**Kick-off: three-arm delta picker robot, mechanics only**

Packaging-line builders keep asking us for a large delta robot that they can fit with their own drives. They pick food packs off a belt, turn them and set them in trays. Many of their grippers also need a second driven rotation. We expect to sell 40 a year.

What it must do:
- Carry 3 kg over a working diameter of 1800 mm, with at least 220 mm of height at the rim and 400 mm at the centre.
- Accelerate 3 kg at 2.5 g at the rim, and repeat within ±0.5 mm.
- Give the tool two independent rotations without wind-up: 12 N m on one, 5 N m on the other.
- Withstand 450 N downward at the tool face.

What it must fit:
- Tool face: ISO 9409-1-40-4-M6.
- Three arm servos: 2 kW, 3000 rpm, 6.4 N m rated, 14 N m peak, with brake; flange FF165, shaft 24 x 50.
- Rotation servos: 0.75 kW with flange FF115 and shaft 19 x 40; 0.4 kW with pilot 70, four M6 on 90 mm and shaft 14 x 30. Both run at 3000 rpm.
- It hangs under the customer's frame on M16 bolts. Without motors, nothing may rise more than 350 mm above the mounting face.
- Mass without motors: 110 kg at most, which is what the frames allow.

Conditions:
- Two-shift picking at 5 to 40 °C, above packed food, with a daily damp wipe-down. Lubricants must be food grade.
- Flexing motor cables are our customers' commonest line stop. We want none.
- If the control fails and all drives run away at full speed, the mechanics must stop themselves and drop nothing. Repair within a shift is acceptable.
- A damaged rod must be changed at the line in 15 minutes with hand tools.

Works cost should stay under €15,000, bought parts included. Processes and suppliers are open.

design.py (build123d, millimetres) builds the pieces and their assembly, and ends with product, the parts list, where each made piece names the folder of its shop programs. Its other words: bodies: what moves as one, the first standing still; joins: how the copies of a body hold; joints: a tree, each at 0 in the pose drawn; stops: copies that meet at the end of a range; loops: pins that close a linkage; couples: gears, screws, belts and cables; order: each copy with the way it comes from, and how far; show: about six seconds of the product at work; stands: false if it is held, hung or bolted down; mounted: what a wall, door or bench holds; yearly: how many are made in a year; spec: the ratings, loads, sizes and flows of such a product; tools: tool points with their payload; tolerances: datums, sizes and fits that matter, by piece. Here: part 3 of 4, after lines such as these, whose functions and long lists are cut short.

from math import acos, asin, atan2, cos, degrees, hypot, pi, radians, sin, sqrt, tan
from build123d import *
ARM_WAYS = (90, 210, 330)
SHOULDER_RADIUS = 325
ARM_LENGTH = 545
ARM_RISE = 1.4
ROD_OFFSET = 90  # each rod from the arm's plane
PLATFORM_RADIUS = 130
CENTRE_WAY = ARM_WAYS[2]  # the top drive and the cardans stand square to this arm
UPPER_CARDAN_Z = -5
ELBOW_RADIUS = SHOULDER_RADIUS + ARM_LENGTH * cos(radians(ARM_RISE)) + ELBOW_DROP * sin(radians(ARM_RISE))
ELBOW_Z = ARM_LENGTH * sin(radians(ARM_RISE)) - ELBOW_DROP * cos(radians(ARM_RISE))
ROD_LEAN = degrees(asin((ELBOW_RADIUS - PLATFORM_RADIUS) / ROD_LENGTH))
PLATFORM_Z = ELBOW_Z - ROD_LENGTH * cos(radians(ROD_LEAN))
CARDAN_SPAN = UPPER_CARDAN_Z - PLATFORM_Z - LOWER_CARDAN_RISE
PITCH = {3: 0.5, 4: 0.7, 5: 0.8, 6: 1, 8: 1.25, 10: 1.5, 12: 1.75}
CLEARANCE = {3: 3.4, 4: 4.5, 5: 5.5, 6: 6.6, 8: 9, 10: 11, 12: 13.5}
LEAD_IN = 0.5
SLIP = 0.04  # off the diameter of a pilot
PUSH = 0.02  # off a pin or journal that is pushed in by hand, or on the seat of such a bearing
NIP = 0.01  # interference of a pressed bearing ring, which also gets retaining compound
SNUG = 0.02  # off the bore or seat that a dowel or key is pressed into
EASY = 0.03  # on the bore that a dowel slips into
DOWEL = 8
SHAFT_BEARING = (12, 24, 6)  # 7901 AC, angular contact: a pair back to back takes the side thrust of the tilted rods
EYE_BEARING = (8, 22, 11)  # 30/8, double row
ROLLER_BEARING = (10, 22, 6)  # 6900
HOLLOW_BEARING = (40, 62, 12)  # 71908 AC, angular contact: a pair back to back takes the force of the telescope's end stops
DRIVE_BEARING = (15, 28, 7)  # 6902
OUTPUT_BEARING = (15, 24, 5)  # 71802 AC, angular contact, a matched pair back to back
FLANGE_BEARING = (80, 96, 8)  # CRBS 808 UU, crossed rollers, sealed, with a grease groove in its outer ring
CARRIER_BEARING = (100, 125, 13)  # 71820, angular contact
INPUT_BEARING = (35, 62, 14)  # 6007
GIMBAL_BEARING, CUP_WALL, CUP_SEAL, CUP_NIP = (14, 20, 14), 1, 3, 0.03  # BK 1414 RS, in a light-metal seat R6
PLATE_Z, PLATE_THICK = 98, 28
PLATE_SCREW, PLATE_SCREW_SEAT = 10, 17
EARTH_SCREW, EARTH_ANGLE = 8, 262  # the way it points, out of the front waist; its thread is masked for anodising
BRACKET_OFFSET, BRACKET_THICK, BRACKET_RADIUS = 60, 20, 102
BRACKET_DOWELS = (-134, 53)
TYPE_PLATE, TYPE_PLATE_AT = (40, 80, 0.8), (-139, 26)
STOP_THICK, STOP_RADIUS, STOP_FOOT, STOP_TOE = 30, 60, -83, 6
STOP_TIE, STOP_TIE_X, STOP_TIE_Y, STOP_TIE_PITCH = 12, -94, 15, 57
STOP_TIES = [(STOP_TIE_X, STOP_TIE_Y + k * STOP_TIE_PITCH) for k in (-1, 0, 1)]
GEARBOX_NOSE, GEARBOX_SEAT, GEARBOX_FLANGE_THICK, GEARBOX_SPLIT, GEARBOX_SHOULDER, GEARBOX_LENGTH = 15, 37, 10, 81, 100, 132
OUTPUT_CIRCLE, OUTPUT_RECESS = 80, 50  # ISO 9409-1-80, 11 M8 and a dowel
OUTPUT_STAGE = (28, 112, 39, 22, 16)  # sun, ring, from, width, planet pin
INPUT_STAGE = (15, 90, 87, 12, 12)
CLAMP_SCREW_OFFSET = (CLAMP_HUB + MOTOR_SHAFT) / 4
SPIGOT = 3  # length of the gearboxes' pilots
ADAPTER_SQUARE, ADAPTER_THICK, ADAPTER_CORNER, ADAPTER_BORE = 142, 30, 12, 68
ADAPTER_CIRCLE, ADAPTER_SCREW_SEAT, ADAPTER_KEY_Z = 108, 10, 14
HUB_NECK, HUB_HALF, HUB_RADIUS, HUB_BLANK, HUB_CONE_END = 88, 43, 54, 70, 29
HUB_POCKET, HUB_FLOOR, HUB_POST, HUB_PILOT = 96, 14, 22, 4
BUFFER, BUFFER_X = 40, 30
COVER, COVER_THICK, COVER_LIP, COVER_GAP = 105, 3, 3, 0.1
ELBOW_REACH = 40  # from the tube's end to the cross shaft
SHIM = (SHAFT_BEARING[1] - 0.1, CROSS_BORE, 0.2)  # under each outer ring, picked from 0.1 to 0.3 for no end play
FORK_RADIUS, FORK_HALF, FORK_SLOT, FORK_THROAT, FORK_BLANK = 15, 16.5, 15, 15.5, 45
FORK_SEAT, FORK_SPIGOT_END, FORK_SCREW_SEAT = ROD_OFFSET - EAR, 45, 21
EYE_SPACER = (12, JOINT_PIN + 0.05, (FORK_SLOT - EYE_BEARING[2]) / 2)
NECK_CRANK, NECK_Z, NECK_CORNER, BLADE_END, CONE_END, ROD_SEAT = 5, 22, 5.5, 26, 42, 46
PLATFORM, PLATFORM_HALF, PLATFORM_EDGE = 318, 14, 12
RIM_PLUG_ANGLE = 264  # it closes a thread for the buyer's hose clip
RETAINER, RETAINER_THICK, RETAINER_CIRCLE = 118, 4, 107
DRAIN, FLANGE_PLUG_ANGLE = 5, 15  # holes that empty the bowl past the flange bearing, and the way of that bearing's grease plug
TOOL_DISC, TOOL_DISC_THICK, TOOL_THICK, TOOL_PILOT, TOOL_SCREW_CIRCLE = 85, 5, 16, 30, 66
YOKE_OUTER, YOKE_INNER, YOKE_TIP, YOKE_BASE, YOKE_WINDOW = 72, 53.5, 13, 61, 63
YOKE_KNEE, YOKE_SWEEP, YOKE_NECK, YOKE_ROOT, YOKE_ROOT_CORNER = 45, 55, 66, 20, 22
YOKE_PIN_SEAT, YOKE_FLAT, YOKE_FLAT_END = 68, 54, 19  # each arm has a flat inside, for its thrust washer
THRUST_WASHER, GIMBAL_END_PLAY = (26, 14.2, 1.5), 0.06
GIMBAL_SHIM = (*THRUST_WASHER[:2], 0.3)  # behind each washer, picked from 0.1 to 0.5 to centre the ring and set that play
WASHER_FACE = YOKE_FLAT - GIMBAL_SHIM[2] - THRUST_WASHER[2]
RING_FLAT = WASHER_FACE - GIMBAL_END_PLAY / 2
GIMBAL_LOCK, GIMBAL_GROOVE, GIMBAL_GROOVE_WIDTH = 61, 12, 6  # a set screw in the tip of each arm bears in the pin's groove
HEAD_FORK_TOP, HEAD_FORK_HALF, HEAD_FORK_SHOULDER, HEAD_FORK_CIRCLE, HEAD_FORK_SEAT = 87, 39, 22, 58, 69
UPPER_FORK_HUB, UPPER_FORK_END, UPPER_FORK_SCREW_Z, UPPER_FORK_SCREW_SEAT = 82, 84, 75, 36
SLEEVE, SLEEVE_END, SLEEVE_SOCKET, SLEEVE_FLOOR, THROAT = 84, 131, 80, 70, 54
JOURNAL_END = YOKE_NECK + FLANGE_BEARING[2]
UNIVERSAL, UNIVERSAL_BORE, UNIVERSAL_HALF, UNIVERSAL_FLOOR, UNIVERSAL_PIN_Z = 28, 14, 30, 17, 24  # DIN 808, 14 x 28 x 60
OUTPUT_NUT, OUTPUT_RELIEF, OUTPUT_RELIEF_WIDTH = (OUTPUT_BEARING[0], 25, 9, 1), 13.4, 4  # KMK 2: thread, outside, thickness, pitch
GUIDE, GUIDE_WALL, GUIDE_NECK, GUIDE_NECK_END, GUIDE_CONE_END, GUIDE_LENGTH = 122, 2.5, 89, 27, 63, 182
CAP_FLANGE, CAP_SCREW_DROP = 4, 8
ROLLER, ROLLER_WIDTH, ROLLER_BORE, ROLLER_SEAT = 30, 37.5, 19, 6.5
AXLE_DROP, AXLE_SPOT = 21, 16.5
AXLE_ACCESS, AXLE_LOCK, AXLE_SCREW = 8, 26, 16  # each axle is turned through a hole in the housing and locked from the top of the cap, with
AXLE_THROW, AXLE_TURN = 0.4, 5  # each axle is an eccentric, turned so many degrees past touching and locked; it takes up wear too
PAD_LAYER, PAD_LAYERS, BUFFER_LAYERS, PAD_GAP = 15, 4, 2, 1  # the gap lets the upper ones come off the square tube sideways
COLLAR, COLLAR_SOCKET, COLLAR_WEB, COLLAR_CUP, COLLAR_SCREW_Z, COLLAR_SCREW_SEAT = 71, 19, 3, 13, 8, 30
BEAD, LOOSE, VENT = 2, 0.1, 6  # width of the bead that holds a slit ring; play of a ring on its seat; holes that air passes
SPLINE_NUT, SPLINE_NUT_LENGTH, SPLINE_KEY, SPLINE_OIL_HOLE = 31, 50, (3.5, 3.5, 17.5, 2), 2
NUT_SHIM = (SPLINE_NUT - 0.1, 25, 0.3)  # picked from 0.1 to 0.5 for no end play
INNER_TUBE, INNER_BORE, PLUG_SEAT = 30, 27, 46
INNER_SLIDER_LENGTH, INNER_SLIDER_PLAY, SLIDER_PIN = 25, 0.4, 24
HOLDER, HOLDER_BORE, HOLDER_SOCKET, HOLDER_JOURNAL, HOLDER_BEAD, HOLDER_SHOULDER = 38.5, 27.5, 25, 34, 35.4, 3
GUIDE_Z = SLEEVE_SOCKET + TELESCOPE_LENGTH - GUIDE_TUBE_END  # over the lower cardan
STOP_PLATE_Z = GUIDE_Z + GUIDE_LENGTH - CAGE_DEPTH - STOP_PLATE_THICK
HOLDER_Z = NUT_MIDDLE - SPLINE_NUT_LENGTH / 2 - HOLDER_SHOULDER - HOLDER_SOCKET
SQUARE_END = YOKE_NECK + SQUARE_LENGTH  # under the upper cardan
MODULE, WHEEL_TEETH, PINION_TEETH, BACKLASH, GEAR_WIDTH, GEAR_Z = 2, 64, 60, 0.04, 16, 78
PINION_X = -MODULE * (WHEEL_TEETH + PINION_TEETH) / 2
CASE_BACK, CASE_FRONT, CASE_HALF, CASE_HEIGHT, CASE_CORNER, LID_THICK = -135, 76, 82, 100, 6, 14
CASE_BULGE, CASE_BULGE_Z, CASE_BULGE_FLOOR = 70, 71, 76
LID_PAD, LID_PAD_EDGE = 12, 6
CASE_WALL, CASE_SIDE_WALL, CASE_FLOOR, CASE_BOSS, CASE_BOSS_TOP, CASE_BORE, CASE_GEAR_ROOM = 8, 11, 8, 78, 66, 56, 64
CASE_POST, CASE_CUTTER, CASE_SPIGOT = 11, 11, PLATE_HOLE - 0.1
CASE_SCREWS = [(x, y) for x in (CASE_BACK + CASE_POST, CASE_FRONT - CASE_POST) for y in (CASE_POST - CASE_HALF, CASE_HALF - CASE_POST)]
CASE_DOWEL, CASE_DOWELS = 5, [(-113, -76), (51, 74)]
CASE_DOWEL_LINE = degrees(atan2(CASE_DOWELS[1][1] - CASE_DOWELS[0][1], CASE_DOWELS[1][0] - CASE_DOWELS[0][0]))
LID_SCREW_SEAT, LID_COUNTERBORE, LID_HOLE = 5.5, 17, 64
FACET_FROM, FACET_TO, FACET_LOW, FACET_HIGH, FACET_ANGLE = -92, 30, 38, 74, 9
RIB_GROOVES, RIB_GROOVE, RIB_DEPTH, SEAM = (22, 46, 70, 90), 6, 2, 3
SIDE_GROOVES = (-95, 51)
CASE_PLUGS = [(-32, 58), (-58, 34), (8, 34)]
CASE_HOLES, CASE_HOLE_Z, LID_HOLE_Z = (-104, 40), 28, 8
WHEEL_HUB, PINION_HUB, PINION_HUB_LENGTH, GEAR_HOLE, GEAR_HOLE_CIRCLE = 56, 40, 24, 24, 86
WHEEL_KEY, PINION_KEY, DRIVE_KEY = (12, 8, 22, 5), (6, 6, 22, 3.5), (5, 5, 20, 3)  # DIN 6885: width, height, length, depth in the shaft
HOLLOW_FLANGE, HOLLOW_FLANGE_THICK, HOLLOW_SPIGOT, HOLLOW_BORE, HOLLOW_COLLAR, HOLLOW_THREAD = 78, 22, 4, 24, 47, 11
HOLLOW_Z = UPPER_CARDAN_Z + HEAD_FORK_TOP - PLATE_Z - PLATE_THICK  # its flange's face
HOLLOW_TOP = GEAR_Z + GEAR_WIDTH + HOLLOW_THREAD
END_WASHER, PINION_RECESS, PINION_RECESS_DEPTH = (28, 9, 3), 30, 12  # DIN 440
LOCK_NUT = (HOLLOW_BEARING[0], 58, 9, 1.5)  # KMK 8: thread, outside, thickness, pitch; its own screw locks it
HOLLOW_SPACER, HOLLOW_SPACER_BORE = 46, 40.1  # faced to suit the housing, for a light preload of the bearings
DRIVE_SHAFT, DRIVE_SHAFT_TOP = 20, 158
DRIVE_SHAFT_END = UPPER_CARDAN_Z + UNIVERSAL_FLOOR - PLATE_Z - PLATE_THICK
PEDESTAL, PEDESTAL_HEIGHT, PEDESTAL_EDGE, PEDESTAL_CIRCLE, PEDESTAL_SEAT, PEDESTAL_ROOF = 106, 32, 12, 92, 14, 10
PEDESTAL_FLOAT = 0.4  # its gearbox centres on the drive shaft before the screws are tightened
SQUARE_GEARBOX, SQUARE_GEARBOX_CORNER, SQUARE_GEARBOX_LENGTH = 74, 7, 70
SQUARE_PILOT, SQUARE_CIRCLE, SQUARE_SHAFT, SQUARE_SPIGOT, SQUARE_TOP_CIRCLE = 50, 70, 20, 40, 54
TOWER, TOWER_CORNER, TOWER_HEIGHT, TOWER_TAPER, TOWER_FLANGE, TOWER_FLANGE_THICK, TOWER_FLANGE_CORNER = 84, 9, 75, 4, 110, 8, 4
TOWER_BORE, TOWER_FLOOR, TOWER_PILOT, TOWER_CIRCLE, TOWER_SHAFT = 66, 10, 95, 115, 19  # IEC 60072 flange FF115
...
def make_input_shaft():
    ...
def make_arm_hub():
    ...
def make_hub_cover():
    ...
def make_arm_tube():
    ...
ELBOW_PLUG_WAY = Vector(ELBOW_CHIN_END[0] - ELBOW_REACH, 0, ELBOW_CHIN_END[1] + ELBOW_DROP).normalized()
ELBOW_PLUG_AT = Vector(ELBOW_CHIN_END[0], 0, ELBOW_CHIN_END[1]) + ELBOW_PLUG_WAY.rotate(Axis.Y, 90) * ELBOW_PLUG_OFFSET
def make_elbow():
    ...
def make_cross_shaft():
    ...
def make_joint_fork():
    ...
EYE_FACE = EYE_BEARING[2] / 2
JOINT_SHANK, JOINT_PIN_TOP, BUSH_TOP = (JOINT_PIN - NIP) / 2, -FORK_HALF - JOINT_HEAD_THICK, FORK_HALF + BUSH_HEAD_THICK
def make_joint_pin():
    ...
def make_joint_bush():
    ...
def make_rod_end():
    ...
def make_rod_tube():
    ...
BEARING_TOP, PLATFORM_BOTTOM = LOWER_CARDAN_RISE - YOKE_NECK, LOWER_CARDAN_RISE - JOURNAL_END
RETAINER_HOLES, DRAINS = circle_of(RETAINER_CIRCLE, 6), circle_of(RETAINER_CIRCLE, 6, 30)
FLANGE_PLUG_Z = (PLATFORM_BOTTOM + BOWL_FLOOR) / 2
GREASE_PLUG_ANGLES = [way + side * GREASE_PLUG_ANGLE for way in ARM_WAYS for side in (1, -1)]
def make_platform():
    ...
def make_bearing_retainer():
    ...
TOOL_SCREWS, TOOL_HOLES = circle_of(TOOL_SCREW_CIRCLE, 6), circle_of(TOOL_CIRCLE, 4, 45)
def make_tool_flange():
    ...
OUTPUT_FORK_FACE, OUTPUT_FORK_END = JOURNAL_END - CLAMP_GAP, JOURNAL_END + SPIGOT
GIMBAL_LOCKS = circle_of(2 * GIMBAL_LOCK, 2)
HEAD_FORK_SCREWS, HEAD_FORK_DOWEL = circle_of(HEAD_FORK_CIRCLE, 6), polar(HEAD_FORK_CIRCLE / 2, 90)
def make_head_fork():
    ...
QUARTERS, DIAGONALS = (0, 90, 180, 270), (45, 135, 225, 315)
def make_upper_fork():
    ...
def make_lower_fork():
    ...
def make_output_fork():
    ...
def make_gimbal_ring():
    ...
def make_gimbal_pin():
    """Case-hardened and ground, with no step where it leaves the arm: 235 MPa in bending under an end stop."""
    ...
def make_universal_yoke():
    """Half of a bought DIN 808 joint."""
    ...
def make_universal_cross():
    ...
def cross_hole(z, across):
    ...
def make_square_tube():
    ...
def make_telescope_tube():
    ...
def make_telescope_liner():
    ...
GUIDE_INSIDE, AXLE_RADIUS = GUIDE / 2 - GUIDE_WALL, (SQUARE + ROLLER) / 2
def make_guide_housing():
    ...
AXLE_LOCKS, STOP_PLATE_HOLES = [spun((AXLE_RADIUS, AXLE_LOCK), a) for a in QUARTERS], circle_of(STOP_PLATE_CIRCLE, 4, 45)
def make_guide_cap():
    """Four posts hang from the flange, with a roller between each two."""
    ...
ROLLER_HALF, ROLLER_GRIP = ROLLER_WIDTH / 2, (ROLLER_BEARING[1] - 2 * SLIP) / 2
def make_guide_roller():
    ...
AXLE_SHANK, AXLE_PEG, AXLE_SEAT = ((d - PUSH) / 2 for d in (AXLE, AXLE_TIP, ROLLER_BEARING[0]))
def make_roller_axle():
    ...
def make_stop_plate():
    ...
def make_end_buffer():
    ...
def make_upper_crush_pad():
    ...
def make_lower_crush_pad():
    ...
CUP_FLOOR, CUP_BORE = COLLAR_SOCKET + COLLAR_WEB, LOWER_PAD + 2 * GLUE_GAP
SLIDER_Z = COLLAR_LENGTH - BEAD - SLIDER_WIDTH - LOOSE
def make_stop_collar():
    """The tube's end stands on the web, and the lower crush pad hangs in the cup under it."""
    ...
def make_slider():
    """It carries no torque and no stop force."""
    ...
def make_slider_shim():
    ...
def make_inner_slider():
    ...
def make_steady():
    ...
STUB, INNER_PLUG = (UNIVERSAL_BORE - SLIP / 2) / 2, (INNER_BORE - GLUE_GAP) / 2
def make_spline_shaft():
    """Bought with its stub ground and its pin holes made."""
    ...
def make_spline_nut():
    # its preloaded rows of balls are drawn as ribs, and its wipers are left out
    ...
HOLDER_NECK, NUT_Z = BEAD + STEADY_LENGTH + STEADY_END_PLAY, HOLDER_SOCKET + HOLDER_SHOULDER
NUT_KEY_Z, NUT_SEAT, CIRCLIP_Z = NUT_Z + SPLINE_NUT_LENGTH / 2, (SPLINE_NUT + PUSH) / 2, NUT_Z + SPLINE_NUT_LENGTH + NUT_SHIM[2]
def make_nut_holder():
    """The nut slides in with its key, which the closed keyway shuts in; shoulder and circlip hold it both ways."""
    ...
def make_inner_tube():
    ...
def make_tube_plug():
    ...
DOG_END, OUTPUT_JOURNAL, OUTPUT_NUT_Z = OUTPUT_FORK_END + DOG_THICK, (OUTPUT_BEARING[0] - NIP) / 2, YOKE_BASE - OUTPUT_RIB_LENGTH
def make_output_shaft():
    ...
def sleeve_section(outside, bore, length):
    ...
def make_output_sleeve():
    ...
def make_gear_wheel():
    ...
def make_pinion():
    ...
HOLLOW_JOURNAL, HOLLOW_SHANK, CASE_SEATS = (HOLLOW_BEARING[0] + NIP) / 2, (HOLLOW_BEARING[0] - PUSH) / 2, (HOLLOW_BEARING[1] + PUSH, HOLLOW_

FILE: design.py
HOLLOW_END, DRIVE_SEAT = HOLLOW_Z - HOLLOW_SPIGOT, (DRIVE_BEARING[1] - NIP) / 2
THREAD_RELIEF = (HOLLOW_TOP - HOLLOW_THREAD - 2, HOLLOW_TOP - HOLLOW_THREAD + 1, HOLLOW_BEARING[0] / 2 - 1.2)  # from, to, radius
HOLLOW_PILOT = (HOLLOW_BEARING[0] - SLIP) / 2
HOLLOW_SECTION = [(DRIVE_SEAT, HOLLOW_END, -LEAD_IN), (HOLLOW_PILOT, HOLLOW_END, -LEAD_IN), (HOLLOW_PILOT, HOLLOW_Z), (HOLLOW_FLANGE / 2, HOLLOW_Z, -LEAD_IN), (HOLLOW_FLANGE / 2, HOLLOW_Z + HOLLOW_FLANGE_THICK, -1),
                  (HOLLOW_COLLAR / 2, HOLLOW_Z + HOLLOW_FLANGE_THICK), (HOLLOW_COLLAR / 2, -HOLLOW_BEARING[2]), (HOLLOW_JOURNAL, -HOLLOW_BEARING[2]), (HOLLOW_JOURNAL, 1), (HOLLOW_SHANK, 2),
                  (HOLLOW_SHANK, HOLLOW_TOP, -1.2), (DRIVE_SEAT, HOLLOW_TOP, -LEAD_IN), (DRIVE_SEAT, HOLLOW_TOP - DRIVE_BEARING[2]), (HOLLOW_BORE / 2, HOLLOW_TOP - DRIVE_BEARING[2]), (HOLLOW_BORE / 2, HOLLOW_END + DRIVE_BEARING[2]), (DRIVE_SEAT, HOLLOW_END + DRIVE_BEARING[2])]
WHEEL_KEY_Z = CASE_BOSS_TOP + 2 + WHEEL_KEY[2] / 2


def make_hollow_shaft():
    start, end, radius = THREAD_RELIEF
    with BuildPart() as part:
        turned(HOLLOW_SECTION)
        recess(2 * radius, start, end, HOLLOW_BEARING[0])
        key_seat(WHEEL_KEY, HOLLOW_BEARING[0], WHEEL_KEY_Z)
        with level(HEAD_FORK_SCREWS, HOLLOW_Z, -1):
            tapped(6, 15)
        with level([HEAD_FORK_DOWEL], HOLLOW_Z, -1):
            seat(CASE_DOWEL - SNUG, 8)
    return part.part


HOLLOW_SPACER_SECTION = sleeve_section(HOLLOW_SPACER, HOLLOW_SPACER_BORE, CASE_BOSS_TOP - HOLLOW_BEARING[2])


def make_bearing_spacer():
    with BuildPart() as part:
        turned(HOLLOW_SPACER_SECTION)
    return part.part


DRIVE_JOURNAL, DRIVE_SHANK = (DRIVE_BEARING[0] + NIP) / 2, (DRIVE_BEARING[0] - PUSH) / 2  # tight in the lower bearing, floating in the upper
DRIVE_LOW, DRIVE_HIGH = HOLLOW_END + DRIVE_BEARING[2], HOLLOW_TOP - DRIVE_BEARING[2] - 0.2
DRIVE_SHAFT_SECTION = [(0, DRIVE_SHAFT_END + 0.5), (STUB, DRIVE_SHAFT_END + 0.5, -LEAD_IN), (STUB, HOLLOW_END - 2), (DRIVE_JOURNAL, HOLLOW_END - 1), (DRIVE_JOURNAL, DRIVE_LOW), (DRIVE_SHAFT / 2, DRIVE_LOW, -0.6),
                       (DRIVE_SHAFT / 2, DRIVE_HIGH, -0.6), (DRIVE_SHANK, DRIVE_HIGH), (DRIVE_SHANK, HOLLOW_TOP + 1), (STUB, HOLLOW_TOP + 2), (STUB, DRIVE_SHAFT_TOP, -LEAD_IN), (0, DRIVE_SHAFT_TOP)]
DRIVE_KEY_Z, DRIVE_PIN_Z = DRIVE_SHAFT_TOP - 3 - DRIVE_KEY[2] / 2, DRIVE_SHAFT_END - UNIVERSAL_FLOOR + UNIVERSAL_PIN_Z


def make_drive_shaft():
    with BuildPart() as part:
        turned(DRIVE_SHAFT_SECTION)
        key_seat(DRIVE_KEY, UNIVERSAL_BORE, DRIVE_KEY_Z)
        cross_hole(DRIVE_PIN_Z, UNIVERSAL)
    return part.part


CASE_OUTLINE = [(x, y, CASE_CORNER) for x, y in ((CASE_BACK, -CASE_HALF), (CASE_FRONT, -CASE_HALF), (CASE_FRONT, CASE_HALF), (CASE_BACK, CASE_HALF))]


def case_top_outline(plane=Plane.XY):
    """The case with the bulge that takes the pinion."""
    with BuildSketch(plane) as sketch:
        add(outline(CASE_OUTLINE, circle=((PINION_X, 0), CASE_BULGE)))
        fillet([v for v in sketch.vertices() if abs(v.X - CASE_BACK) < 0.01 and abs(v.Y) < CASE_BULGE], 5.5)
    return sketch.sketch


def case_room(plane=Plane.XY):
    """The room inside, between the four posts that the screws pass through."""
    back, front, side, post, r = CASE_BACK + CASE_WALL, CASE_FRONT - CASE_WALL, CASE_HALF - CASE_SIDE_WALL, 2 * CASE_POST, CASE_CUTTER
    half = [(back, post - side, r), (back + post, -side, r), (front - post, -side, r), (front, post - side, r)]
    return outline(half + [(x, -y, *rest) for x, y, *rest in reversed(half)], plane)


def facet_section(z, way, side):
    """The wedge that is cut off a long side, from height z upward (1) or downward (-1)."""
    reach = CASE_HEIGHT / 2
    return [(side * CASE_HALF, z), (side * (CASE_HALF - reach * tan(radians(FACET_ANGLE))), z + way * reach), (side * CASE_HALF, z + way * reach)]


def make_gear_housing():
    spigot = CASE_SPIGOT / 2
    with BuildPart() as part:
        extrude(outline(CASE_OUTLINE), CASE_BULGE_Z)
        extrude(case_top_outline(Plane.XY.offset(CASE_BULGE_Z)), CASE_HEIGHT - CASE_BULGE_Z)
        turned([(0, 0), (0, -HOLLOW_BEARING[2]), (spigot, -HOLLOW_BEARING[2], -1), (spigot, 0)])
        extrude(case_room(Plane.XY.offset(CASE_FLOOR)), CASE_HEIGHT, dir=(0, 0, 1), mode=Mode.SUBTRACT)
        with level([(PINION_X, 0)], CASE_HEIGHT):
            drilled(2 * CASE_GEAR_ROOM, CASE_HEIGHT - CASE_BULGE_FLOOR)
        Cylinder(CASE_BOSS / 2, CASE_BOSS_TOP, align=UP)
        for bore, z, way in zip(CASE_SEATS, (-HOLLOW_BEARING[2], CASE_BOSS_TOP), (-1, 1)):
            with level([(0, 0)], z, way):
                seat(bore, HOLLOW_BEARING[2])
                drilled(CASE_BORE, CASE_BOSS_TOP)
        with level(CASE_SCREWS, CASE_HEIGHT):
            drilled(CLEARANCE[8], CASE_HEIGHT)
        with level(CASE_DOWELS, CASE_HEIGHT):
            seat(CASE_DOWEL - SNUG, 8)
        for side in (1, -1):
            for z, way in ((FACET_HIGH, 1), (FACET_LOW, -1)):
                extrude(outline(facet_section(z, way, side), Plane.YZ.offset(FACET_FROM)), FACET_TO - FACET_FROM, dir=(1, 0, 0), mode=Mode.SUBTRACT)
            with on((0, side, 0), [(x, side * CASE_HALF, CASE_HOLE_Z) for x in CASE_HOLES]):
                tapped(5, 6)
            with Locations(*[(x, side * CASE_HALF, 0) for x in SIDE_GROOVES]):
                Box(SEAM, 2 * RIB_DEPTH, CASE_HEIGHT, align=UP, mode=Mode.SUBTRACT)
        with Locations(*[(CASE_FRONT, 0, z) for z in RIB_GROOVES]):
            Box(2 * RIB_DEPTH, 2 * CASE_HALF, RIB_GROOVE, mode=Mode.SUBTRACT)
        with Locations((CASE_FRONT, 0, 0)):
            Box(2 * RIB_DEPTH, SEAM, CASE_HEIGHT, align=UP, mode=Mode.SUBTRACT)
        with on((1, 0, 0), [(CASE_FRONT, y, z) for y, z in CASE_PLUGS]):
            tapped(6, 2 * CASE_POST, blind=False)
    return part.part


LID_NOTCH = (CASE_HEIGHT - FACET_HIGH) * tan(radians(FACET_ANGLE))
SQUARE_HOLES = [(PINION_X + x, y) for x, y in circle_of(SQUARE_CIRCLE, 4, 45)]
PEDESTAL_HOLES = circle_of(PEDESTAL_CIRCLE, 4)
LID_PAD_RADIUS = CASE_BULGE - 1


def lid_outline():
    with BuildSketch() as sketch:
        add(case_top_outline())
        with Locations(*[((FACET_FROM + FACET_TO) / 2, side * (CASE_HALF - LID_NOTCH + 10)) for side in (1, -1)]):
            RectangleRounded(FACET_TO - FACET_FROM, 20, 6, mode=Mode.SUBTRACT)
    return sketch.sketch


def make_housing_lid():
    with BuildPart() as part:
        extrude(lid_outline(), LID_THICK)
        with Locations((PINION_X, 0, LID_THICK)):
            Cylinder(LID_PAD_RADIUS, LID_PAD, align=UP)
        chamfer(part.faces().sort_by(Axis.Z)[-1].edges(), LID_PAD_EDGE)
        with level([(0, 0)], LID_THICK):
            seat(LID_HOLE, LID_THICK)
        with level([(PINION_X, 0)], LID_THICK + LID_PAD):
            seat(SQUARE_PILOT, LID_THICK + LID_PAD)
        with level(CASE_SCREWS, LID_THICK + LID_PAD):
            counterbored(8, LID_THICK + LID_PAD, LID_THICK + LID_PAD - LID_SCREW_SEAT)
        with level(CASE_DOWELS, 0, -1):
            seat(CASE_DOWEL + EASY, LID_THICK)
        with level(PEDESTAL_HOLES, LID_THICK):
            tapped(5, LID_THICK, blind=False)
        with level(SQUARE_HOLES, 0, -1):
            counterbored(6, LID_THICK + LID_PAD, LID_COUNTERBORE)
        for side in (1, -1):
            with on((0, side, 0), [(x, side * CASE_HALF, LID_HOLE_Z) for x in CASE_HOLES]):
                tapped(5, 6)
    return part.part

PEDESTAL_ROOM = LID_HOLE / 2 - 2
PEDESTAL_SECTION = [(PEDESTAL_ROOM, -SPIGOT), ((LID_HOLE - PEDESTAL_FLOAT) / 2, -SPIGOT, -LEAD_IN), ((LID_HOLE - PEDESTAL_FLOAT) / 2, 0), (PEDESTAL / 2, 0), (PEDESTAL / 2, PEDESTAL_HEIGHT, PEDESTAL_EDGE),
                    (ROUND_PILOT / 2, PEDESTAL_HEIGHT, -LEAD_IN), (ROUND_PILOT / 2, PEDESTAL_HEIGHT - PEDESTAL_ROOF), (PEDESTAL_ROOM, PEDESTAL_HEIGHT - PEDESTAL_ROOF)]
ROUND_HOLES = circle_of(ROUND_CIRCLE, 4, 45)


def make_pedestal():
    with BuildPart() as part:
        turned(PEDESTAL_SECTION)
        with level(PEDESTAL_HOLES, PEDESTAL_HEIGHT):
            counterbored(5, PEDESTAL_HEIGHT, PEDESTAL_HEIGHT - PEDESTAL_SEAT)
        with level(ROUND_HOLES, PEDESTAL_HEIGHT):
            drilled(CLEARANCE[4], PEDESTAL_ROOF)
    return part.part


TOWER_SCREWS, CROWN_SCREWS = circle_of(SQUARE_TOP_CIRCLE, 4, 45), circle_of(ROUND_TOP_CIRCLE, 4, 45)


TOWER_KEY_AT = (-(SQUARE_SPIGOT - 1 + TOWER_SHAFT) / 4, TOWER / 2, TOWER_KEY_Z)
CROWN_KEY_AT = (-(ROUND_SPIGOT - 1 + CROWN_SHAFT) / 4, CROWN_STEPS[0][0] / 2, CROWN_KEY_Z)


def motor_end(height, pilot, bore, floor, spigot, screws, size, key_at):
    with level([(0, 0)], height):
        seat(pilot, TOP_PILOT_DEPTH)
        drilled(bore, height - floor)
    with level([(0, 0)], 0, -1):
        seat(spigot, floor)
    with level(screws, floor):
        drilled(CLEARANCE[size], floor)
    with on((0, 1, 0), [key_at]):
        drilled(KEY_HOLE, key_at[1])


def make_square_adapter():
    with BuildPart() as part:
        extrude(outline(square(TOWER, -TOWER_CORNER)), TOWER_HEIGHT - TOWER_FLANGE_THICK)
        chamfer(part.faces().sort_by(Axis.Z)[0].edges(), TOWER_TAPER)
        extrude(outline(square(TOWER_FLANGE, TOWER_FLANGE_CORNER), Plane.XY.offset(TOWER_HEIGHT)), -TOWER_FLANGE_THICK)
        motor_end(TOWER_HEIGHT, TOWER_PILOT, TOWER_BORE, TOWER_FLOOR, SQUARE_SPIGOT, TOWER_SCREWS, 5, TOWER_KEY_AT)
        with level(circle_of(TOWER_CIRCLE, 4, 45), TOWER_HEIGHT):
            tapped(8, TOWER_FLANGE_THICK, blind=False)
    return part.part


def make_round_adapter():
    with BuildPart() as part:
        Cylinder(CROWN_NECK / 2, CROWN_HEIGHT, align=UP)
        for side, corner, start in CROWN_STEPS:
            extrude(outline(square(side, corner), Plane.XY.offset(start)), CROWN_HEIGHT - start)
        motor_end(CROWN_HEIGHT, CROWN_PILOT, CROWN_BORE, CROWN_FLOOR, ROUND_SPIGOT, CROWN_SCREWS, 4, CROWN_KEY_AT)
        with level(circle_of(CROWN_CIRCLE, 4, 45), CROWN_HEIGHT):
            tapped(6, 11)
    return part.part


# The two rotary gearboxes are bought; each is drawn as housing, output and input only
def gear_room(length, room, pilot, spigot):
    """Pilots at both ends, and the room for carrier and sun between the two bearing bores."""
    turned([(0, -SPIGOT), ((pilot - SLIP) / 2, -SPIGOT, -LEAD_IN), ((pilot - SLIP) / 2, 0), (0, 0)])
    turned([(0, length), ((spigot - SLIP) / 2, length), ((spigot - SLIP) / 2, length + SPIGOT, -LEAD_IN), (0, length + SPIGOT)])
    turned([(0, -SPIGOT), (15, -SPIGOT), (15, 18), (room / 2, 18), (room / 2, length - 18), (10, length - 18), (10, length + SPIGOT), (0, length + SPIGOT)], Mode.SUBTRACT)


def make_square_gearbox():
    with BuildPart() as part:
        extrude(outline(square(SQUARE_GEARBOX, -SQUARE_GEARBOX_CORNER)), SQUARE_GEARBOX_LENGTH)
        gear_room(SQUARE_GEARBOX_LENGTH, 64, SQUARE_PILOT, SQUARE_SPIGOT)
        with level(circle_of(SQUARE_CIRCLE, 4, 45), 0, -1):
            tapped(6, 14, blind=False)
        with level(TOWER_SCREWS, SQUARE_GEARBOX_LENGTH):
            tapped(5, 13, blind=False)
    return part.part


def make_round_gearbox():
    with BuildPart() as part:
        start = 0
        for diameter, end in ROUND_STEPS:
            with Locations((0, 0, start)):
                Cylinder(diameter / 2, end - start, align=UP)
            start = end
        for side, corner, start, end in ROUND_FLANGES:
            extrude(outline(square(side, corner), Plane.XY.offset(start)), end - start)
        gear_room(ROUND_LENGTH, 48, ROUND_PILOT, ROUND_SPIGOT)
        with level(ROUND_HOLES, 0, -1):
            tapped(4, 13, blind=False)
        with level(CROWN_SCREWS, ROUND_LENGTH):
            tapped(4, 11, blind=False)
    return part.part


def carrier(length, room, start):
    turned([(0, start), (15 - SLIP / 2, start), (15 - SLIP / 2, 18.1), (room / 2 - 1, 18.1), (room / 2 - 1, length / 2), (0, length / 2)])


PINION_Z = GEAR_Z - CASE_HEIGHT - LID_THICK - LID_PAD  # from the square gearbox's face
SQUARE_SHAFT_END = PINION_Z + PINION_RECESS_DEPTH + 1
WASHER_Z = PINION_Z + PINION_RECESS_DEPTH - END_WASHER[2]


def make_square_output():
    shoulder = PINION_Z + GEAR_WIDTH + PINION_HUB_LENGTH
    with BuildPart() as part:
        carrier(SQUARE_GEARBOX_LENGTH, 64, shoulder)
        turned([(0, SQUARE_SHAFT_END), (SQUARE_SHAFT / 2, SQUARE_SHAFT_END, -1), (SQUARE_SHAFT / 2, shoulder), (0, shoulder)])
        with level([(0, 0)], SQUARE_SHAFT_END, -1):
            tapped(8, 17, blind=False)
        with Locations((SQUARE_SHAFT / 2 - PINION_KEY[3], 0, (SQUARE_SHAFT_END + shoulder) / 2)):
            add(make_key(PINION_KEY))
    return part.part


def make_round_output():
    start, end = -14, DRIVE_SHAFT_TOP - CASE_HEIGHT - LID_THICK - PEDESTAL_HEIGHT + 2
    with BuildPart() as part:
        carrier(ROUND_LENGTH, 48, start)
        with level([(0, 0)], start, -1):
            seat(UNIVERSAL_BORE, end - start)
        keyway(DRIVE_KEY, UNIVERSAL_BORE, start, end)
    return part.part


def make_top_input(length, spigot, shaft, key_z):
    hub = length + key_z
    with BuildPart() as part:
        turned([(0, length / 2 + 0.1), (6, length / 2 + 0.1), (6, length - 24), (14, length - 24), (14, length - 18.1), (10 - SLIP / 2, length - 18.1), (10 - SLIP / 2, hub), (0, hub)])
        clamp_hub(spigot - 1, hub - CLAMP_HALF, hub + CLAMP_HALF, shaft, hub - CLAMP_FROM_TIP - 2)
    return part.part


# ================================================================ Places
def along(way):
    """Turns a piece so that its Z points along an axis."""
    return {"+X": Rot(0, 90, 0), "-X": Rot(0, -90, 0), "+Y": Rot(-90, 0, 0), "-Y": Rot(90, 0, 0), "-Z": Rot(180, 0, 0)}[way]


def at_each(place, points, z, turn=Rot()):
    return [place * Pos(x, y, z) * turn for x, y in points]


def radial(place, radius, z, angles):
    return [place * Rot(0, 0, a) * Pos(radius, 0, z) * along("+X") for a in angles]


SHOULDER_HEIGHT = TOOL_THICK - PLATFORM_BOTTOM - PLATFORM_Z  # over the tool flange's face
HEAD = Pos(0, 0, SHOULDER_HEIGHT)
PLATE = HEAD * Pos(0, 0, PLATE_Z)
SIDES = [HEAD * Rot(0, 0, way) for way in ARM_WAYS]
SHOULDERS = [side * Pos(SHOULDER_RADIUS, 0, 0) * along("-Y") for side in SIDES]  # z toward the motor, y up
GEARBOXES = [shoulder * Pos(0, 0, HUB_HALF) for shoulder in SHOULDERS]
CARRIERS = [gearbox * Rot(0, 0, ARM_RISE) for gearbox in GEARBOXES]
ADAPTERS = [gearbox * Pos(0, 0, GEARBOX_LENGTH) for gearbox in GEARBOXES]
ARMS = [side * Pos(SHOULDER_RADIUS, 0, 0) * Rot(0, -ARM_RISE, 0) for side in SIDES]
ELBOWS = [side * Pos(ELBOW_RADIUS, 0, ELBOW_Z) * Rot(0, ROD_LEAN, 0) for side in SIDES]  # z up the rods, x along the pins
WRISTS = [side * Pos(PLATFORM_RADIUS, 0, PLATFORM_Z) * Rot(0, ROD_LEAN, 0) for side in SIDES]
SHAFTS = ELBOWS + WRISTS
JOINTS = [shaft * Pos(0, side * ROD_OFFSET, 0) for shaft in SHAFTS for side in (1, -1)]
FORKS = [joint * along("-Y" if k % 2 else "+Y") for k, joint in enumerate(JOINTS)]
PINS = [joint * along("-X") for joint in JOINTS]
EYES = [joint * Rot(0, 180 * (k < 6), 180 * (k % 2)) for k, joint in enumerate(JOINTS)]
TABLE = HEAD * Pos(0, 0, PLATFORM_Z)

CENTRE = HEAD * Rot(0, 0, CENTRE_WAY)
CASE = CENTRE * Pos(0, 0, PLATE_Z + PLATE_THICK)
HOLLOW = CASE * Rot(0, 0, 90)
LID = CASE * Pos(0, 0, CASE_HEIGHT)
LID_TOP = LID * Pos(0, 0, LID_THICK)
SQUARE_BOX = LID_TOP * Pos(PINION_X, 0, LID_PAD)
PINION_SHAFT = SQUARE_BOX * Rot(0, 0, 180 / PINION_TEETH)
ROUND_BOX = LID_TOP * Pos(0, 0, PEDESTAL_HEIGHT)
SQUARE_TOP = SQUARE_BOX * Pos(0, 0, SQUARE_GEARBOX_LENGTH)
ROUND_TOP = ROUND_BOX * Pos(0, 0, ROUND_LENGTH)
UPPER = CENTRE * Pos(0, 0, UPPER_CARDAN_Z)
LOWER = UPPER * Pos(0, 0, -CARDAN_SPAN)
YOKES = HEAD_YOKE, UPPER_YOKE, LOWER_YOKE, OUTPUT_YOKE = UPPER * Rot(0, 0, 90), UPPER * along("-Z"), LOWER, LOWER * Rot(0, 0, 90) * along("-Z")
GIMBALS = [place for yoke_place in YOKES for place in radial(yoke_place, 0, 0, (0, 180))]
DRIVE = CASE * Rot(0, 0, 90)
GUIDE_PLACE = LOWER * Pos(0, 0, GUIDE_Z)
CAP = GUIDE_PLACE * Pos(0, 0, GUIDE_LENGTH)
AXLES = [CAP * Rot(0, 0, a) * Pos(AXLE_RADIUS, 0, -AXLE_DROP) * along("+Y") * Rot(0, 0, 90 + AXLE_TURN) for a in QUARTERS]
ROLLERS = [axle * Pos(AXLE_THROW, 0, 0) for axle in AXLES]
STOP_PLACE = LOWER * Pos(0, 0, STOP_PLATE_Z)
UPPER_LAYERS = [STOP_PLACE * along("-Z") * Pos(0, 0, k * PAD_LAYER) for k in range(PAD_LAYERS + BUFFER_LAYERS)]
TAIL = UPPER_YOKE * Pos(0, 0, SQUARE_END - COLLAR_SOCKET)
INNER_TAIL = UPPER_YOKE * Pos(0, 0, SQUARE_END - INNER_SLIDER_LENGTH)
NUT_PLACE = LOWER * Pos(0, 0, HOLDER_Z) * Rot(0, 0, 180)
FLANGE = OUTPUT_YOKE * Pos(0, 0, JOURNAL_END)

if __name__ == "__main__":
    m5x20, m6x20, sunk_m4x12, set_m5x6 = make_cap_screw(5, 20), make_cap_screw(6, 20), make_sunk_screw(4, 12), make_set_screw(5, 6)

    def many(piece, places):
        return [place * piece for place in places]

    def per(frames, place):
        return [frame * place for frame in frames]

    def per_each(frames, points, z, turn=Rot()):
        return [place for frame in frames for place in at_each(frame, points, z, turn)]

    carrier_bearings = [c * Pos(0, 0, z) for c in CARRIERS for z in CARRIER_BEARING_Z]
    shaft_bearings = per(FORKS, Pos(0, 0, -FORK_SEAT - SHAFT_BEARING[2]))
    eye_bearings = per(PINS, Pos(0, 0, -EYE_FACE))
    gimbal_bearings = per(GIMBALS, Pos(0, 0, RING_FLAT - GIMBAL_BEARING[2]))
    roller_bearings = [roller * Pos(0, 0, z) for roller in ROLLERS for z in (ROLLER_HALF - ROLLER_SEAT, ROLLER_SEAT - ROLLER_HALF - ROLLER_BEARING[2])]
    grease_plugs = radial(TABLE, PLATFORM / 2, 0, GREASE_PLUG_ANGLES) + radial(TABLE, RETAINER / 2, FLANGE_PLUG_Z, [FLANGE_PLUG_ANGLE])
    hollow_bearings = [CASE * Pos(0, 0, z - HOLLOW_BEARING[2]) for z in (0, CASE_BOSS_TOP)]
    drive_bearings = [CASE * Pos(0, 0, z) for z in (HOLLOW_END, HOLLOW_TOP - DRIVE_BEARING[2])]
    output_bearings = [OUTPUT_YOKE * Pos(0, 0, z) for z in (YOKE_BASE, OUTPUT_FORK_END - OUTPUT_BEARING[2])]
    assembly = Compound(children=[
        PLATE * make_head_plate(),  # Head plate-1
        *many(make_cap_screw(PLATE_SCREW, 35), at_each(PLATE, PLATE_SCREWS, PLATE_SCREW_SEAT)),  # Plate screw
        *many(make_dowel(DOWEL, 24), at_each(PLATE, PLATE_DOWELS[::2], -12)),  # Bracket dowel
        *many(make_diamond_pin(DOWEL, 24), per(SIDES, Pos(SHOULDER_RADIUS + BRACKET_DOWELS[1], BRACKET_LINE, PLATE_Z - 12))),  # Bracket diamond pin
        PLATE * Plane(origin=Vector(EARTH_AT) + Vector(EARTH_WAY) * 0.08, z_dir=EARTH_WAY).location * make_button_screw(EARTH_SCREW, 12),  # Earth screw-1
        *many(make_gearbox_bracket(), per(SHOULDERS, Pos(0, 0, BRACKET_OFFSET))),  # Gearbox bracket
        SHOULDERS[2] * Pos(*TYPE_PLATE_AT, BRACKET_OFFSET + BRACKET_THICK) * make_type_plate(),  # Type plate-1
        *many(make_stop_block(), per(SHOULDERS, Pos(0, 0, -STOP_THICK / 2))),  # Stop block
        *many(make_stop_spacer(), per(SHOULDERS, Pos(STOP_TIE_X, STOP_TIE_Y, STOP_THICK / 2))),  # Stop spacer
        *many(make_sunk_screw(STOP_TIE, 90), per_each(SHOULDERS, STOP_TIES, -STOP_THICK / 2, along("-Z"))),  # Stop screw
        *many(make_gearbox_housing(), GEARBOXES),  # Gearbox housing
        *many(make_gearbox_input_housing(), GEARBOXES),  # Gearbox input housing
        *many(make_output_carrier(), CARRIERS),  # Output carrier
        *many(make_planet(OUTPUT_STAGE), per_each(CARRIERS, planet_places(OUTPUT_STAGE), OUTPUT_STAGE[2])),  # Output planet
        *many(make_inner_ring(CARRIER_BEARING), carrier_bearings),  # Carrier bearing inner ring
        *many(make_outer_ring(CARRIER_BEARING), carrier_bearings),  # Carrier bearing outer ring
        *many(make_lip_seal(CARRIER_BEARING), per(GEARBOXES, Pos(0, 0, GEARBOX_NOSE))),  # Output seal
        *many(make_first_carrier(), GEARBOXES),  # First carrier
        *many(make_planet(INPUT_STAGE), per_each(GEARBOXES, planet_places(INPUT_STAGE), INPUT_STAGE[2])),  # First planet
        *many(make_input_shaft(), GEARBOXES),  # Gearbox input shaft
        *many(make_inner_ring(INPUT_BEARING), per(GEARBOXES, Pos(0, 0, INPUT_BEARING_Z))),  # Input bearing inner ring
        *many(make_outer_ring(INPUT_BEARING), per(GEARBOXES, Pos(0, 0, INPUT_BEARING_Z))),  # Input bearing outer ring
        *many(make_lip_seal(INPUT_BEARING), per(GEARBOXES, Pos(0, 0, GEARBOX_LENGTH) * along("-Z"))),  # Input seal
        *many(m6x20, per_each(GEARBOXES, GEARBOX_HOLES, GEARBOX_SEAT + GEARBOX_FLANGE_THICK)),  # Gearbox screw
        *many(make_motor_adapter(), ADAPTERS),  # Motor adapter
        *many(m5x20, per_each(ADAPTERS, ADAPTER_HOLES, ADAPTER_SCREW_SEAT)),  # Adapter screw
        *many(make_set_screw(10, 10), per(ADAPTERS, Pos(ADAPTER_SQUARE / 2, CLAMP_SCREW_OFFSET, ADAPTER_KEY_Z) * along("+X"))),  # Key hole plug, thread lock

        *many(make_arm_hub(), ARMS),  # Arm hub
        *many(make_dowel(DOWEL, 20), per(CARRIERS, Pos(OUTPUT_CIRCLE / 2, 0, -10))),  # Hub dowel
        *many(make_cap_screw(8, 25), per_each(CARRIERS, OUTPUT_HOLES, -HUB_FLOOR, along("-Z"))),  # Hub screw, thread lock
        *many(make_hub_cover(), per(ARMS, Pos(0, HUB_HALF + COVER_GAP, 0) * along("+Y"))),  # Hub cover
        *many(make_button_screw(6, 16), per(ARMS, Pos(0, HUB_HALF + COVER_GAP + COVER_THICK, 0) * along("+Y"))),  # Cover screw, thread lock
        *many(make_buffer(), [arm * Rot(turn, 0, 0) * Pos(BUFFER_X, 0, HUB_RADIUS) for arm in ARMS for turn in (0, 180)]),  # Buffer
        *many(make_arm_tube(), per(ARMS, Pos(HUB_NECK, 0, 0) * along("+X"))),  # Arm tube
        *many(make_elbow(), per(ARMS, Pos(ARM_LENGTH - ELBOW_REACH, 0, 0))),  # Elbow
        *many(set_m5x6, per(ARMS, Pos(ARM_LENGTH - ELBOW_REACH, 0, 0) * Plane(origin=ELBOW_PLUG_AT, z_dir=ELBOW_PLUG_WAY).location)),  # Elbow grease plug, thread lock

        *many(make_cross_shaft(), per(SHAFTS, along("+Y"))),  # Cross shaft
        *many(make_inner_ring(SHAFT_BEARING), shaft_bearings),  # Shaft bearing inner ring
        *many(make_outer_ring(SHAFT_BEARING), shaft_bearings),  # Shaft bearing outer ring
        *many(tube(*SHIM), per(shaft_bearings, Pos(0, 0, -SHIM[2]))),  # Shim
        *many(make_joint_fork(), FORKS),  # Joint fork
        *many(make_cap_screw(5, 35), per(FORKS, Pos(0, 0, -FORK_SCREW_SEAT))),  # Fork screw, thread lock
        *many(make_joint_pin(), PINS),  # Joint pin
        *many(make_joint_bush(), PINS),  # Joint bush
        *many(make_sunk_screw(5, 16), per(PINS, Pos(0, 0, BUSH_TOP))),  # Joint screw, thread lock
        *many(tube(*EYE_SPACER), [pin * Pos(0, 0, z) for pin in PINS for z in (-FORK_SLOT / 2, EYE_FACE)]),  # Eye spacer
        *many(make_inner_ring(EYE_BEARING), eye_bearings),  # Eye bearing inner ring
        *many(make_outer_ring(EYE_BEARING), eye_bearings),  # Eye bearing outer ring
        *many(make_rod_end(), EYES),  # Rod end
        *many(make_rod_tube(), per(JOINTS[6:], Pos(0, 0, ROD_SEAT))),  # Rod tube

        TABLE * make_platform(),  # Platform-1
        *many(set_m5x6, grease_plugs),  # Grease plug, thread lock
        radial(TABLE, PLATFORM / 2, 0, [RIM_PLUG_ANGLE])[0] * set_m5x6,  # Rim plug, thread lock-1
        TABLE * Pos(0, 0, PLATFORM_BOTTOM) * make_inner_ring(FLANGE_BEARING),  # Flange bearing inner ring-1
        TABLE * Pos(0, 0, PLATFORM_BOTTOM) * make_outer_ring(FLANGE_BEARING),  # Flange bearing outer ring-1
        TABLE * Pos(0, 0, PLATFORM_BOTTOM) * make_bearing_retainer(),  # Bearing retainer-1
        *many(sunk_m4x12, at_each(TABLE, RETAINER_HOLES, PLATFORM_BOTTOM - RETAINER_THICK, along("-Z"))),  # Retainer screw, thread lock
        FLANGE * make_tool_flange(),  # Tool flange-1
        *many(sunk_m4x12, at_each(FLANGE, TOOL_SCREWS, TOOL_DISC_THICK)),  # Flange screw, thread lock

        CASE * make_gear_housing(),  # Gear housing-1
        *many(make_button_screw(6, 8), [CASE * Pos(CASE_FRONT, y, z) * along("+X") for y, z in CASE_PLUGS]),  # Housing plug
        LID * Pos(*CASE_DOWELS[0], -8) * make_dowel(CASE_DOWEL, 16),  # Lid dowel-1
        LID * Pos(*CASE_DOWELS[1], -8) * Rot(0, 0, CASE_DOWEL_LINE) * make_diamond_pin(CASE_DOWEL, 16),  # Lid diamond pin-1
        LID * make_housing_lid(),  # Housing lid-1
        *many(make_cap_screw(8, 120), at_each(LID, CASE_SCREWS, LID_SCREW_SEAT)),  # Housing screw
        *many(make_inner_ring(HOLLOW_BEARING), hollow_bearings),  # Hollow shaft bearing inner ring
        *many(make_outer_ring(HOLLOW_BEARING), hollow_bearings),  # Hollow shaft bearing outer ring
        HOLLOW * make_hollow_shaft(),  # Hollow shaft-1
        HOLLOW * make_bearing_spacer(),  # Bearing spacer-1
        HOLLOW * Pos(HOLLOW_BEARING[0] / 2 - WHEEL_KEY[3], 0, WHEEL_KEY_Z) * make_key(WHEEL_KEY),  # Wheel key-1
        HOLLOW * Pos(0, 0, GEAR_Z + GEAR_WIDTH) * along("-Z") * make_gear_wheel(),  # Gear wheel-1
        HOLLOW * Pos(0, 0, GEAR_Z + GEAR_WIDTH) * make_lock_nut(LOCK_NUT),  # Lock nut-1
        SQUARE_BOX * make_square_gearbox(),  # Square gearbox housing-1
        PINION_SHAFT * make_square_output(),  # Square gearbox output-1
        SQUARE_BOX * Rot(0, 0, 90) * make_top_input(SQUARE_GEARBOX_LENGTH, SQUARE_SPIGOT, TOWER_SHAFT, TOWER_KEY_Z),  # Square gearbox input-1
        *many(m6x20, at_each(LID, SQUARE_HOLES, LID_COUNTERBORE, along("-Z"))),  # Square gearbox screw
        PINION_SHAFT * Pos(0, 0, PINION_Z) * make_pinion(),  # Pinion-1
        PINION_SHAFT * Pos(0, 0, WASHER_Z) * tube(*END_WASHER),  # Pinion washer-1
        PINION_SHAFT * Pos(0, 0, WASHER_Z) * along("-Z") * make_cap_screw(8, 16),  # Pinion screw, thread lock-1
        SQUARE_TOP * make_square_adapter(),  # Square adapter-1
        *many(m5x20, at_each(SQUARE_TOP, TOWER_SCREWS, TOWER_FLOOR)),  # Square adapter screw
        LID_TOP * make_pedestal(),  # Pedestal-1
        *many(make_cap_screw(5, 25), at_each(LID_TOP, PEDESTAL_HOLES, PEDESTAL_SEAT)),  # Pedestal screw
        ROUND_BOX * make_round_gearbox(),  # Round gearbox housing-1
        ROUND_BOX * Rot(0, 0, 90) * make_round_output(),  # Round gearbox output-1
        ROUND_BOX * Rot(0, 0, 90) * make_top_input(ROUND_LENGTH, ROUND_SPIGOT, CROWN_SHAFT, CROWN_KEY_Z),  # Round gearbox input-1
        *many(make_cap_screw(4, 20), at_each(ROUND_BOX, ROUND_HOLES, -PEDESTAL_ROOF, along("-Z"))),  # Round gearbox screw
        ROUND_TOP * make_round_adapter(),  # Round adapter-1
        *many(make_cap_screw(4, 16), at_each(ROUND_TOP, CROWN_SCREWS, CROWN_FLOOR)),  # Round adapter screw
        DRIVE * make_drive_shaft(),  # Drive shaft-1
        DRIVE * Pos(UNIVERSAL_BORE / 2 - DRIVE_KEY[3], 0, DRIVE_KEY_Z) * make_key(DRIVE_KEY),  # Drive key-1
        *many(make_inner_ring(DRIVE_BEARING), drive_bearings),  # Drive bearing inner ring
        *many(make_outer_ring(DRIVE_BEARING), drive_bearings),  # Drive bearing outer ring

        HEAD_YOKE * make_head_fork(),  # Head fork-1
        HEAD_YOKE * Pos(*HEAD_FORK_DOWEL, HEAD_FORK_TOP - 8) * make_dowel(CASE_DOWEL, 16),  # Head fork dowel-1
        *many(make_cap_screw(6, 30), at_each(HEAD_YOKE, HEAD_FORK_SCREWS, HEAD_FORK_SEAT, along("-Z"))),  # Head fork screw, thread lock
        UPPER_YOKE * make_upper_fork(),  # Upper fork-1
        LOWER_YOKE * make_lower_fork(),  # Lower fork-1
        OUTPUT_YOKE * make_output_fork(),  # Output fork-1
        *many(make_gimbal_ring(), (UPPER, LOWER)),  # Gimbal ring
        *many(make_gimbal_pin(), GIMBALS),  # Gimbal pin
        *many(set_m5x6, per_each(YOKES, GIMBAL_LOCKS, -GIMBAL_GROOVE / 2 - 6, along("-Z"))),  # Gimbal pin screw, thread lock
        *many(make_needles(), per(gimbal_bearings, Pos(0, 0, CUP_WALL + LOOSE / 2))),  # Gimbal bearing needles
        *many(make_needle_cup(), gimbal_bearings),  # Gimbal bearing cup
        *many(tube(*THRUST_WASHER), per(GIMBALS, Pos(0, 0, WASHER_FACE))),  # Thrust washer
        *many(tube(*GIMBAL_SHIM), per(GIMBALS, Pos(0, 0, YOKE_FLAT - GIMBAL_SHIM[2]))),  # Gimbal shim
        UPPER_YOKE * Pos(0, 0, YOKE_NECK) * make_square_tube(),  # Square tube-1
        *many(make_cap_screw(5, 16), radial(UPPER_YOKE, UPPER_FORK_SCREW_SEAT, UPPER_FORK_SCREW_Z, QUARTERS)),  # Upper fork screw, thread lock
        TAIL * make_stop_collar(),  # Stop collar-1
        TAIL * Pos(0, 0, SLIDER_Z) * make_slider_shim(),  # Slider shim-1

        TAIL * Pos(0, 0, SLIDER_Z) * make_slider(),  # Slider-1
        *many(make_cap_screw(4, 10), radial(TAIL, COLLAR_SCREW_SEAT, COLLAR_SCREW_Z, QUARTERS)),  # Collar screw, thread lock
        *many(make_lower_crush_pad(), [TAIL * Pos(0, 0, CUP_FLOOR + k * PAD_LAYER) for k in range(PAD_LAYERS)]),  # Lower crush pad
        LOWER * Pos(0, 0, SLEEVE_SOCKET) * make_telescope_tube(),  # Telescope tube-1
        LOWER * Pos(0, 0, SLEEVE_SOCKET) * make_telescope_liner(),  # Telescope liner-1
        GUIDE_PLACE * make_guide_housing(),  # Guide housing-1
        CAP * make_guide_cap(),  # Guide cap-1
        *many(make_button_screw(5, 12), radial(CAP, GUIDE / 2, -CAP_SCREW_DROP, DIAGONALS)),  # Guide cap screw, thread lock
        *many(make_guide_roller(), ROLLERS),  # Guide roller
        *many(make_inner_ring(ROLLER_BEARING), roller_bearings),  # Roller bearing inner ring
        *many(make_outer_ring(ROLLER_BEARING), roller_bearings),  # Roller bearing outer ring
        *many(make_roller_axle(), AXLES),  # Roller axle
        *many(make_set_screw(5, AXLE_SCREW), at_each(CAP, AXLE_LOCKS, AXLE_SHANK - AXLE_DROP + AXLE_SCREW)),  # Axle screw, thread lock
        STOP_PLACE * make_stop_plate(),  # Stop plate-1
        *many(sunk_m4x12, at_each(STOP_PLACE, STOP_PLATE_HOLES, 0, along("-Z"))),  # Stop plate screw, thread lock
        *many(make_upper_crush_pad(), [layer * Rot(0, 0, turn) for layer in UPPER_LAYERS[:PAD_LAYERS] for turn in (0, 180)]),  # Upper crush pad
        *many(make_end_buffer(), UPPER_LAYERS[PAD_LAYERS:]),  # End buffer

        *many(make_universal_yoke(), YOKES),  # Universal yoke
        *many(make_universal_cross(), (UPPER, LOWER)),  # Universal cross
        *many(make_spring_pin(UNIVERSAL), per(YOKES, Pos(0, -UNIVERSAL / 2, UNIVERSAL_PIN_Z) * along("+Y"))),  # Universal pin
        UPPER_YOKE * Pos(0, 0, UNIVERSAL_FLOOR) * make_spline_shaft(),  # Spline shaft-1
        INNER_TAIL * make_inner_slider(),  # Inner slider-1
        INNER_TAIL * Pos(0, -SLIDER_PIN / 2, INNER_SLIDER_LENGTH / 2) * along("+Y") * make_spring_pin(SLIDER_PIN),  # Slider pin-1
        NUT_PLACE * Pos(0, 0, NUT_Z) * make_spline_nut(),  # Spline nut-1
        NUT_PLACE * make_nut_holder(),  # Nut holder-1
        NUT_PLACE * Pos(SPLINE_NUT / 2 - SPLINE_KEY[3], 0, NUT_KEY_Z) * make_key(SPLINE_KEY),  # Nut key-1
        NUT_PLACE * Pos(0, 0, CIRCLIP_Z - NUT_SHIM[2]) * tube(*NUT_SHIM),  # Nut shim-1
        NUT_PLACE * Pos(0, 0, CIRCLIP_Z) * make_circlip(),  # Nut circlip-1
        radial(NUT_PLACE, HOLDER / 2 - LOOSE, NUT_KEY_Z, [180])[0] * make_nipple(),  # Grease nipple-1
        NUT_PLACE * Pos(0, 0, BEAD) * Rot(0, 0, 45) * make_steady(),  # Steady-1
        LOWER * Pos(0, 0, PLUG_SEAT) * make_inner_tube(),  # Inner tube-1
        LOWER * make_tube_plug(),  # Tube plug-1
        OUTPUT_YOKE * make_output_shaft(),  # Output shaft-1
        *many(make_output_sleeve(), [OUTPUT_YOKE * Pos(0, 0, z) for z in (YOKE_BASE + OUTPUT_BEARING[2], OUTPUT_NUT_Z)]),  # Output sleeve
        OUTPUT_YOKE * Pos(0, 0, OUTPUT_NUT_Z) * along("-Z") * make_lock_nut(OUTPUT_NUT),  # Output lock nut-1
        *many(make_inner_ring(OUTPUT_BEARING), output_bearings),  # Output bearing inner ring
        *many(make_outer_ring(OUTPUT_BEARING), output_bearings),  # Output bearing outer ring
    ])


# ================================================================ Product
def names(piece, count=1, group=0):
    """The copies of a piece that belong to one group (an arm, a joint), if each group has count of them."""
    return [f"{piece}-{group * count + k + 1}" for k in range(count)]


def one(*pieces, group=0):
    return [f"{piece}-{group + 1}" for piece in pieces]


def rings(bearing, group=0):
    return one(f"{bearing} inner ring", f"{bearing} outer ring", group=group)


def point(place, *local):
    return list((place * Pos(*local or (0, 0, 0))).position)


def way(place, *local):
    return list((place * Pos(*local)).position - place.position)


def hinge(name, on_body, moves, place, axis=(0, 0, 1), **more):
    return {"name": name, "type": "hinge", "on": on_body, "moves": moves, "at": point(place), "axis": way(place, *axis), **more}


def swing(name, on_body, moves, place, axis, limit):
    return hinge(name, on_body, moves, place, axis, range=[-limit, limit])


def loop(first, second, place, axis):
    return {"between": [first, second], "at": point(place), "axis": way(place, *axis)}


def put(copies, place=None, come=None, travel=None):
    copies = [copies] if isinstance(copies, str) else copies
    return {"put": copies, "from": way(place, *come), "travel": travel} if place else {"put": copies}


def put_along(copies, place, *moves):
    return {"put": copies, "path": [way(place, *move) for move in moves]}


def group(name, *steps):
    return {"group": name, "steps": list(steps)}


def threads(size, points, start, end):
    return [{"male": False, "d": size, "pitch": PITCH[size], "from": [x, y, start], "to": [x, y, end]} for x, y in points]


def nut_thread(nut, male=False, start=0, end=None):
    return [{"male": male, "d": nut[0], "pitch": nut[3], "from": [0, 0, start], "to": [0, 0, nut[2] if end is None else end]}]


def made(name, material, finish, **more):
    return {name: {"folder": name.lower().replace(" ", "_"), "material": material, "finish": finish, **more}}


def bought(name, what, **more):
    return {name: {"bought": what, **more}}


def bearing(name, what, inner, outer):
    return {f"{name} {ring} ring": {"bought": what, "material": "bearing steel 100Cr6", "finish": "steel", "grams": grams} for ring, grams in (("inner", inner), ("outer", outer))}


X, Y, Z, NX, NZ = (1, 0, 0), (0, 1, 0), (0, 0, 1), (-1, 0, 0), (0, 0, -1)
AL, HARD_AL, STAINLESS, ACETAL, GEAR_STEEL = "aluminium 6061-T6", "aluminium 7075-T6", "stainless steel 303", "acetal (POM)", "alloy steel 42CrMo4"
PALE, BLACK, RED, BRIGHT, DARK, CARBON = "#d6d6d9 anodised", "#121214 anodised", "#a80f18 anodised", "#a9aaad anodised", "#2b2b2d anodised", "#55564f plastic"
FIRST_RATIO, LAST_RATIO = 1 + INPUT_STAGE[1] / INPUT_STAGE[0], 1 + OUTPUT_STAGE[1] / OUTPUT_STAGE[0]
GEARBOX = "two-stage planetary gearbox, flange output ISO 9409-1-80, 35:1, 250 N m rated, 500 N m peak, 3 arcmin, food-grade fill"
SQUARE_UNIT = "planetary gearbox, square 74, 10:1, 20 N m rated, keyed shaft 20, food-grade fill"
ROUND_UNIT = "planetary gearbox, round 70, 10:1, 12 N m rated, hollow output 14, food-grade fill"
UNIVERSAL_UNIT = "DIN 808 single universal joint 14 x 28 x 60, needle bearings, food-grade grease"
NEEDLE_CUP = "drawn cup needle roller bearing BK 1414 RS, closed end, sealed, 14 x 20 x 14, food-grade grease"
LINED_TUBE = "carbon cylinder tube 78 x 74, wrapped on a hard-anodised aluminium liner 74 x 73, cut to 710"
SPLINE_UNIT = "ball spline 16, hollow shaft 834 long with machined ends, sealed nut 31 x 50, light preload, 31 N m, food-grade grease"
STEEL = {"material": "case-hardening steel 16MnCr5", "finish": "steel"}
BLACK_SCREWS = ("Gearbox screw", "Adapter screw", "Hub screw, thread lock", "Housing plug", "Housing screw", "Pedestal screw", "Square adapter screw", "Round adapter screw", "Guide cap screw, thread lock")
TUBE = {"material": "carbon fibre epoxy", "finish": CARBON}

pieces = {}
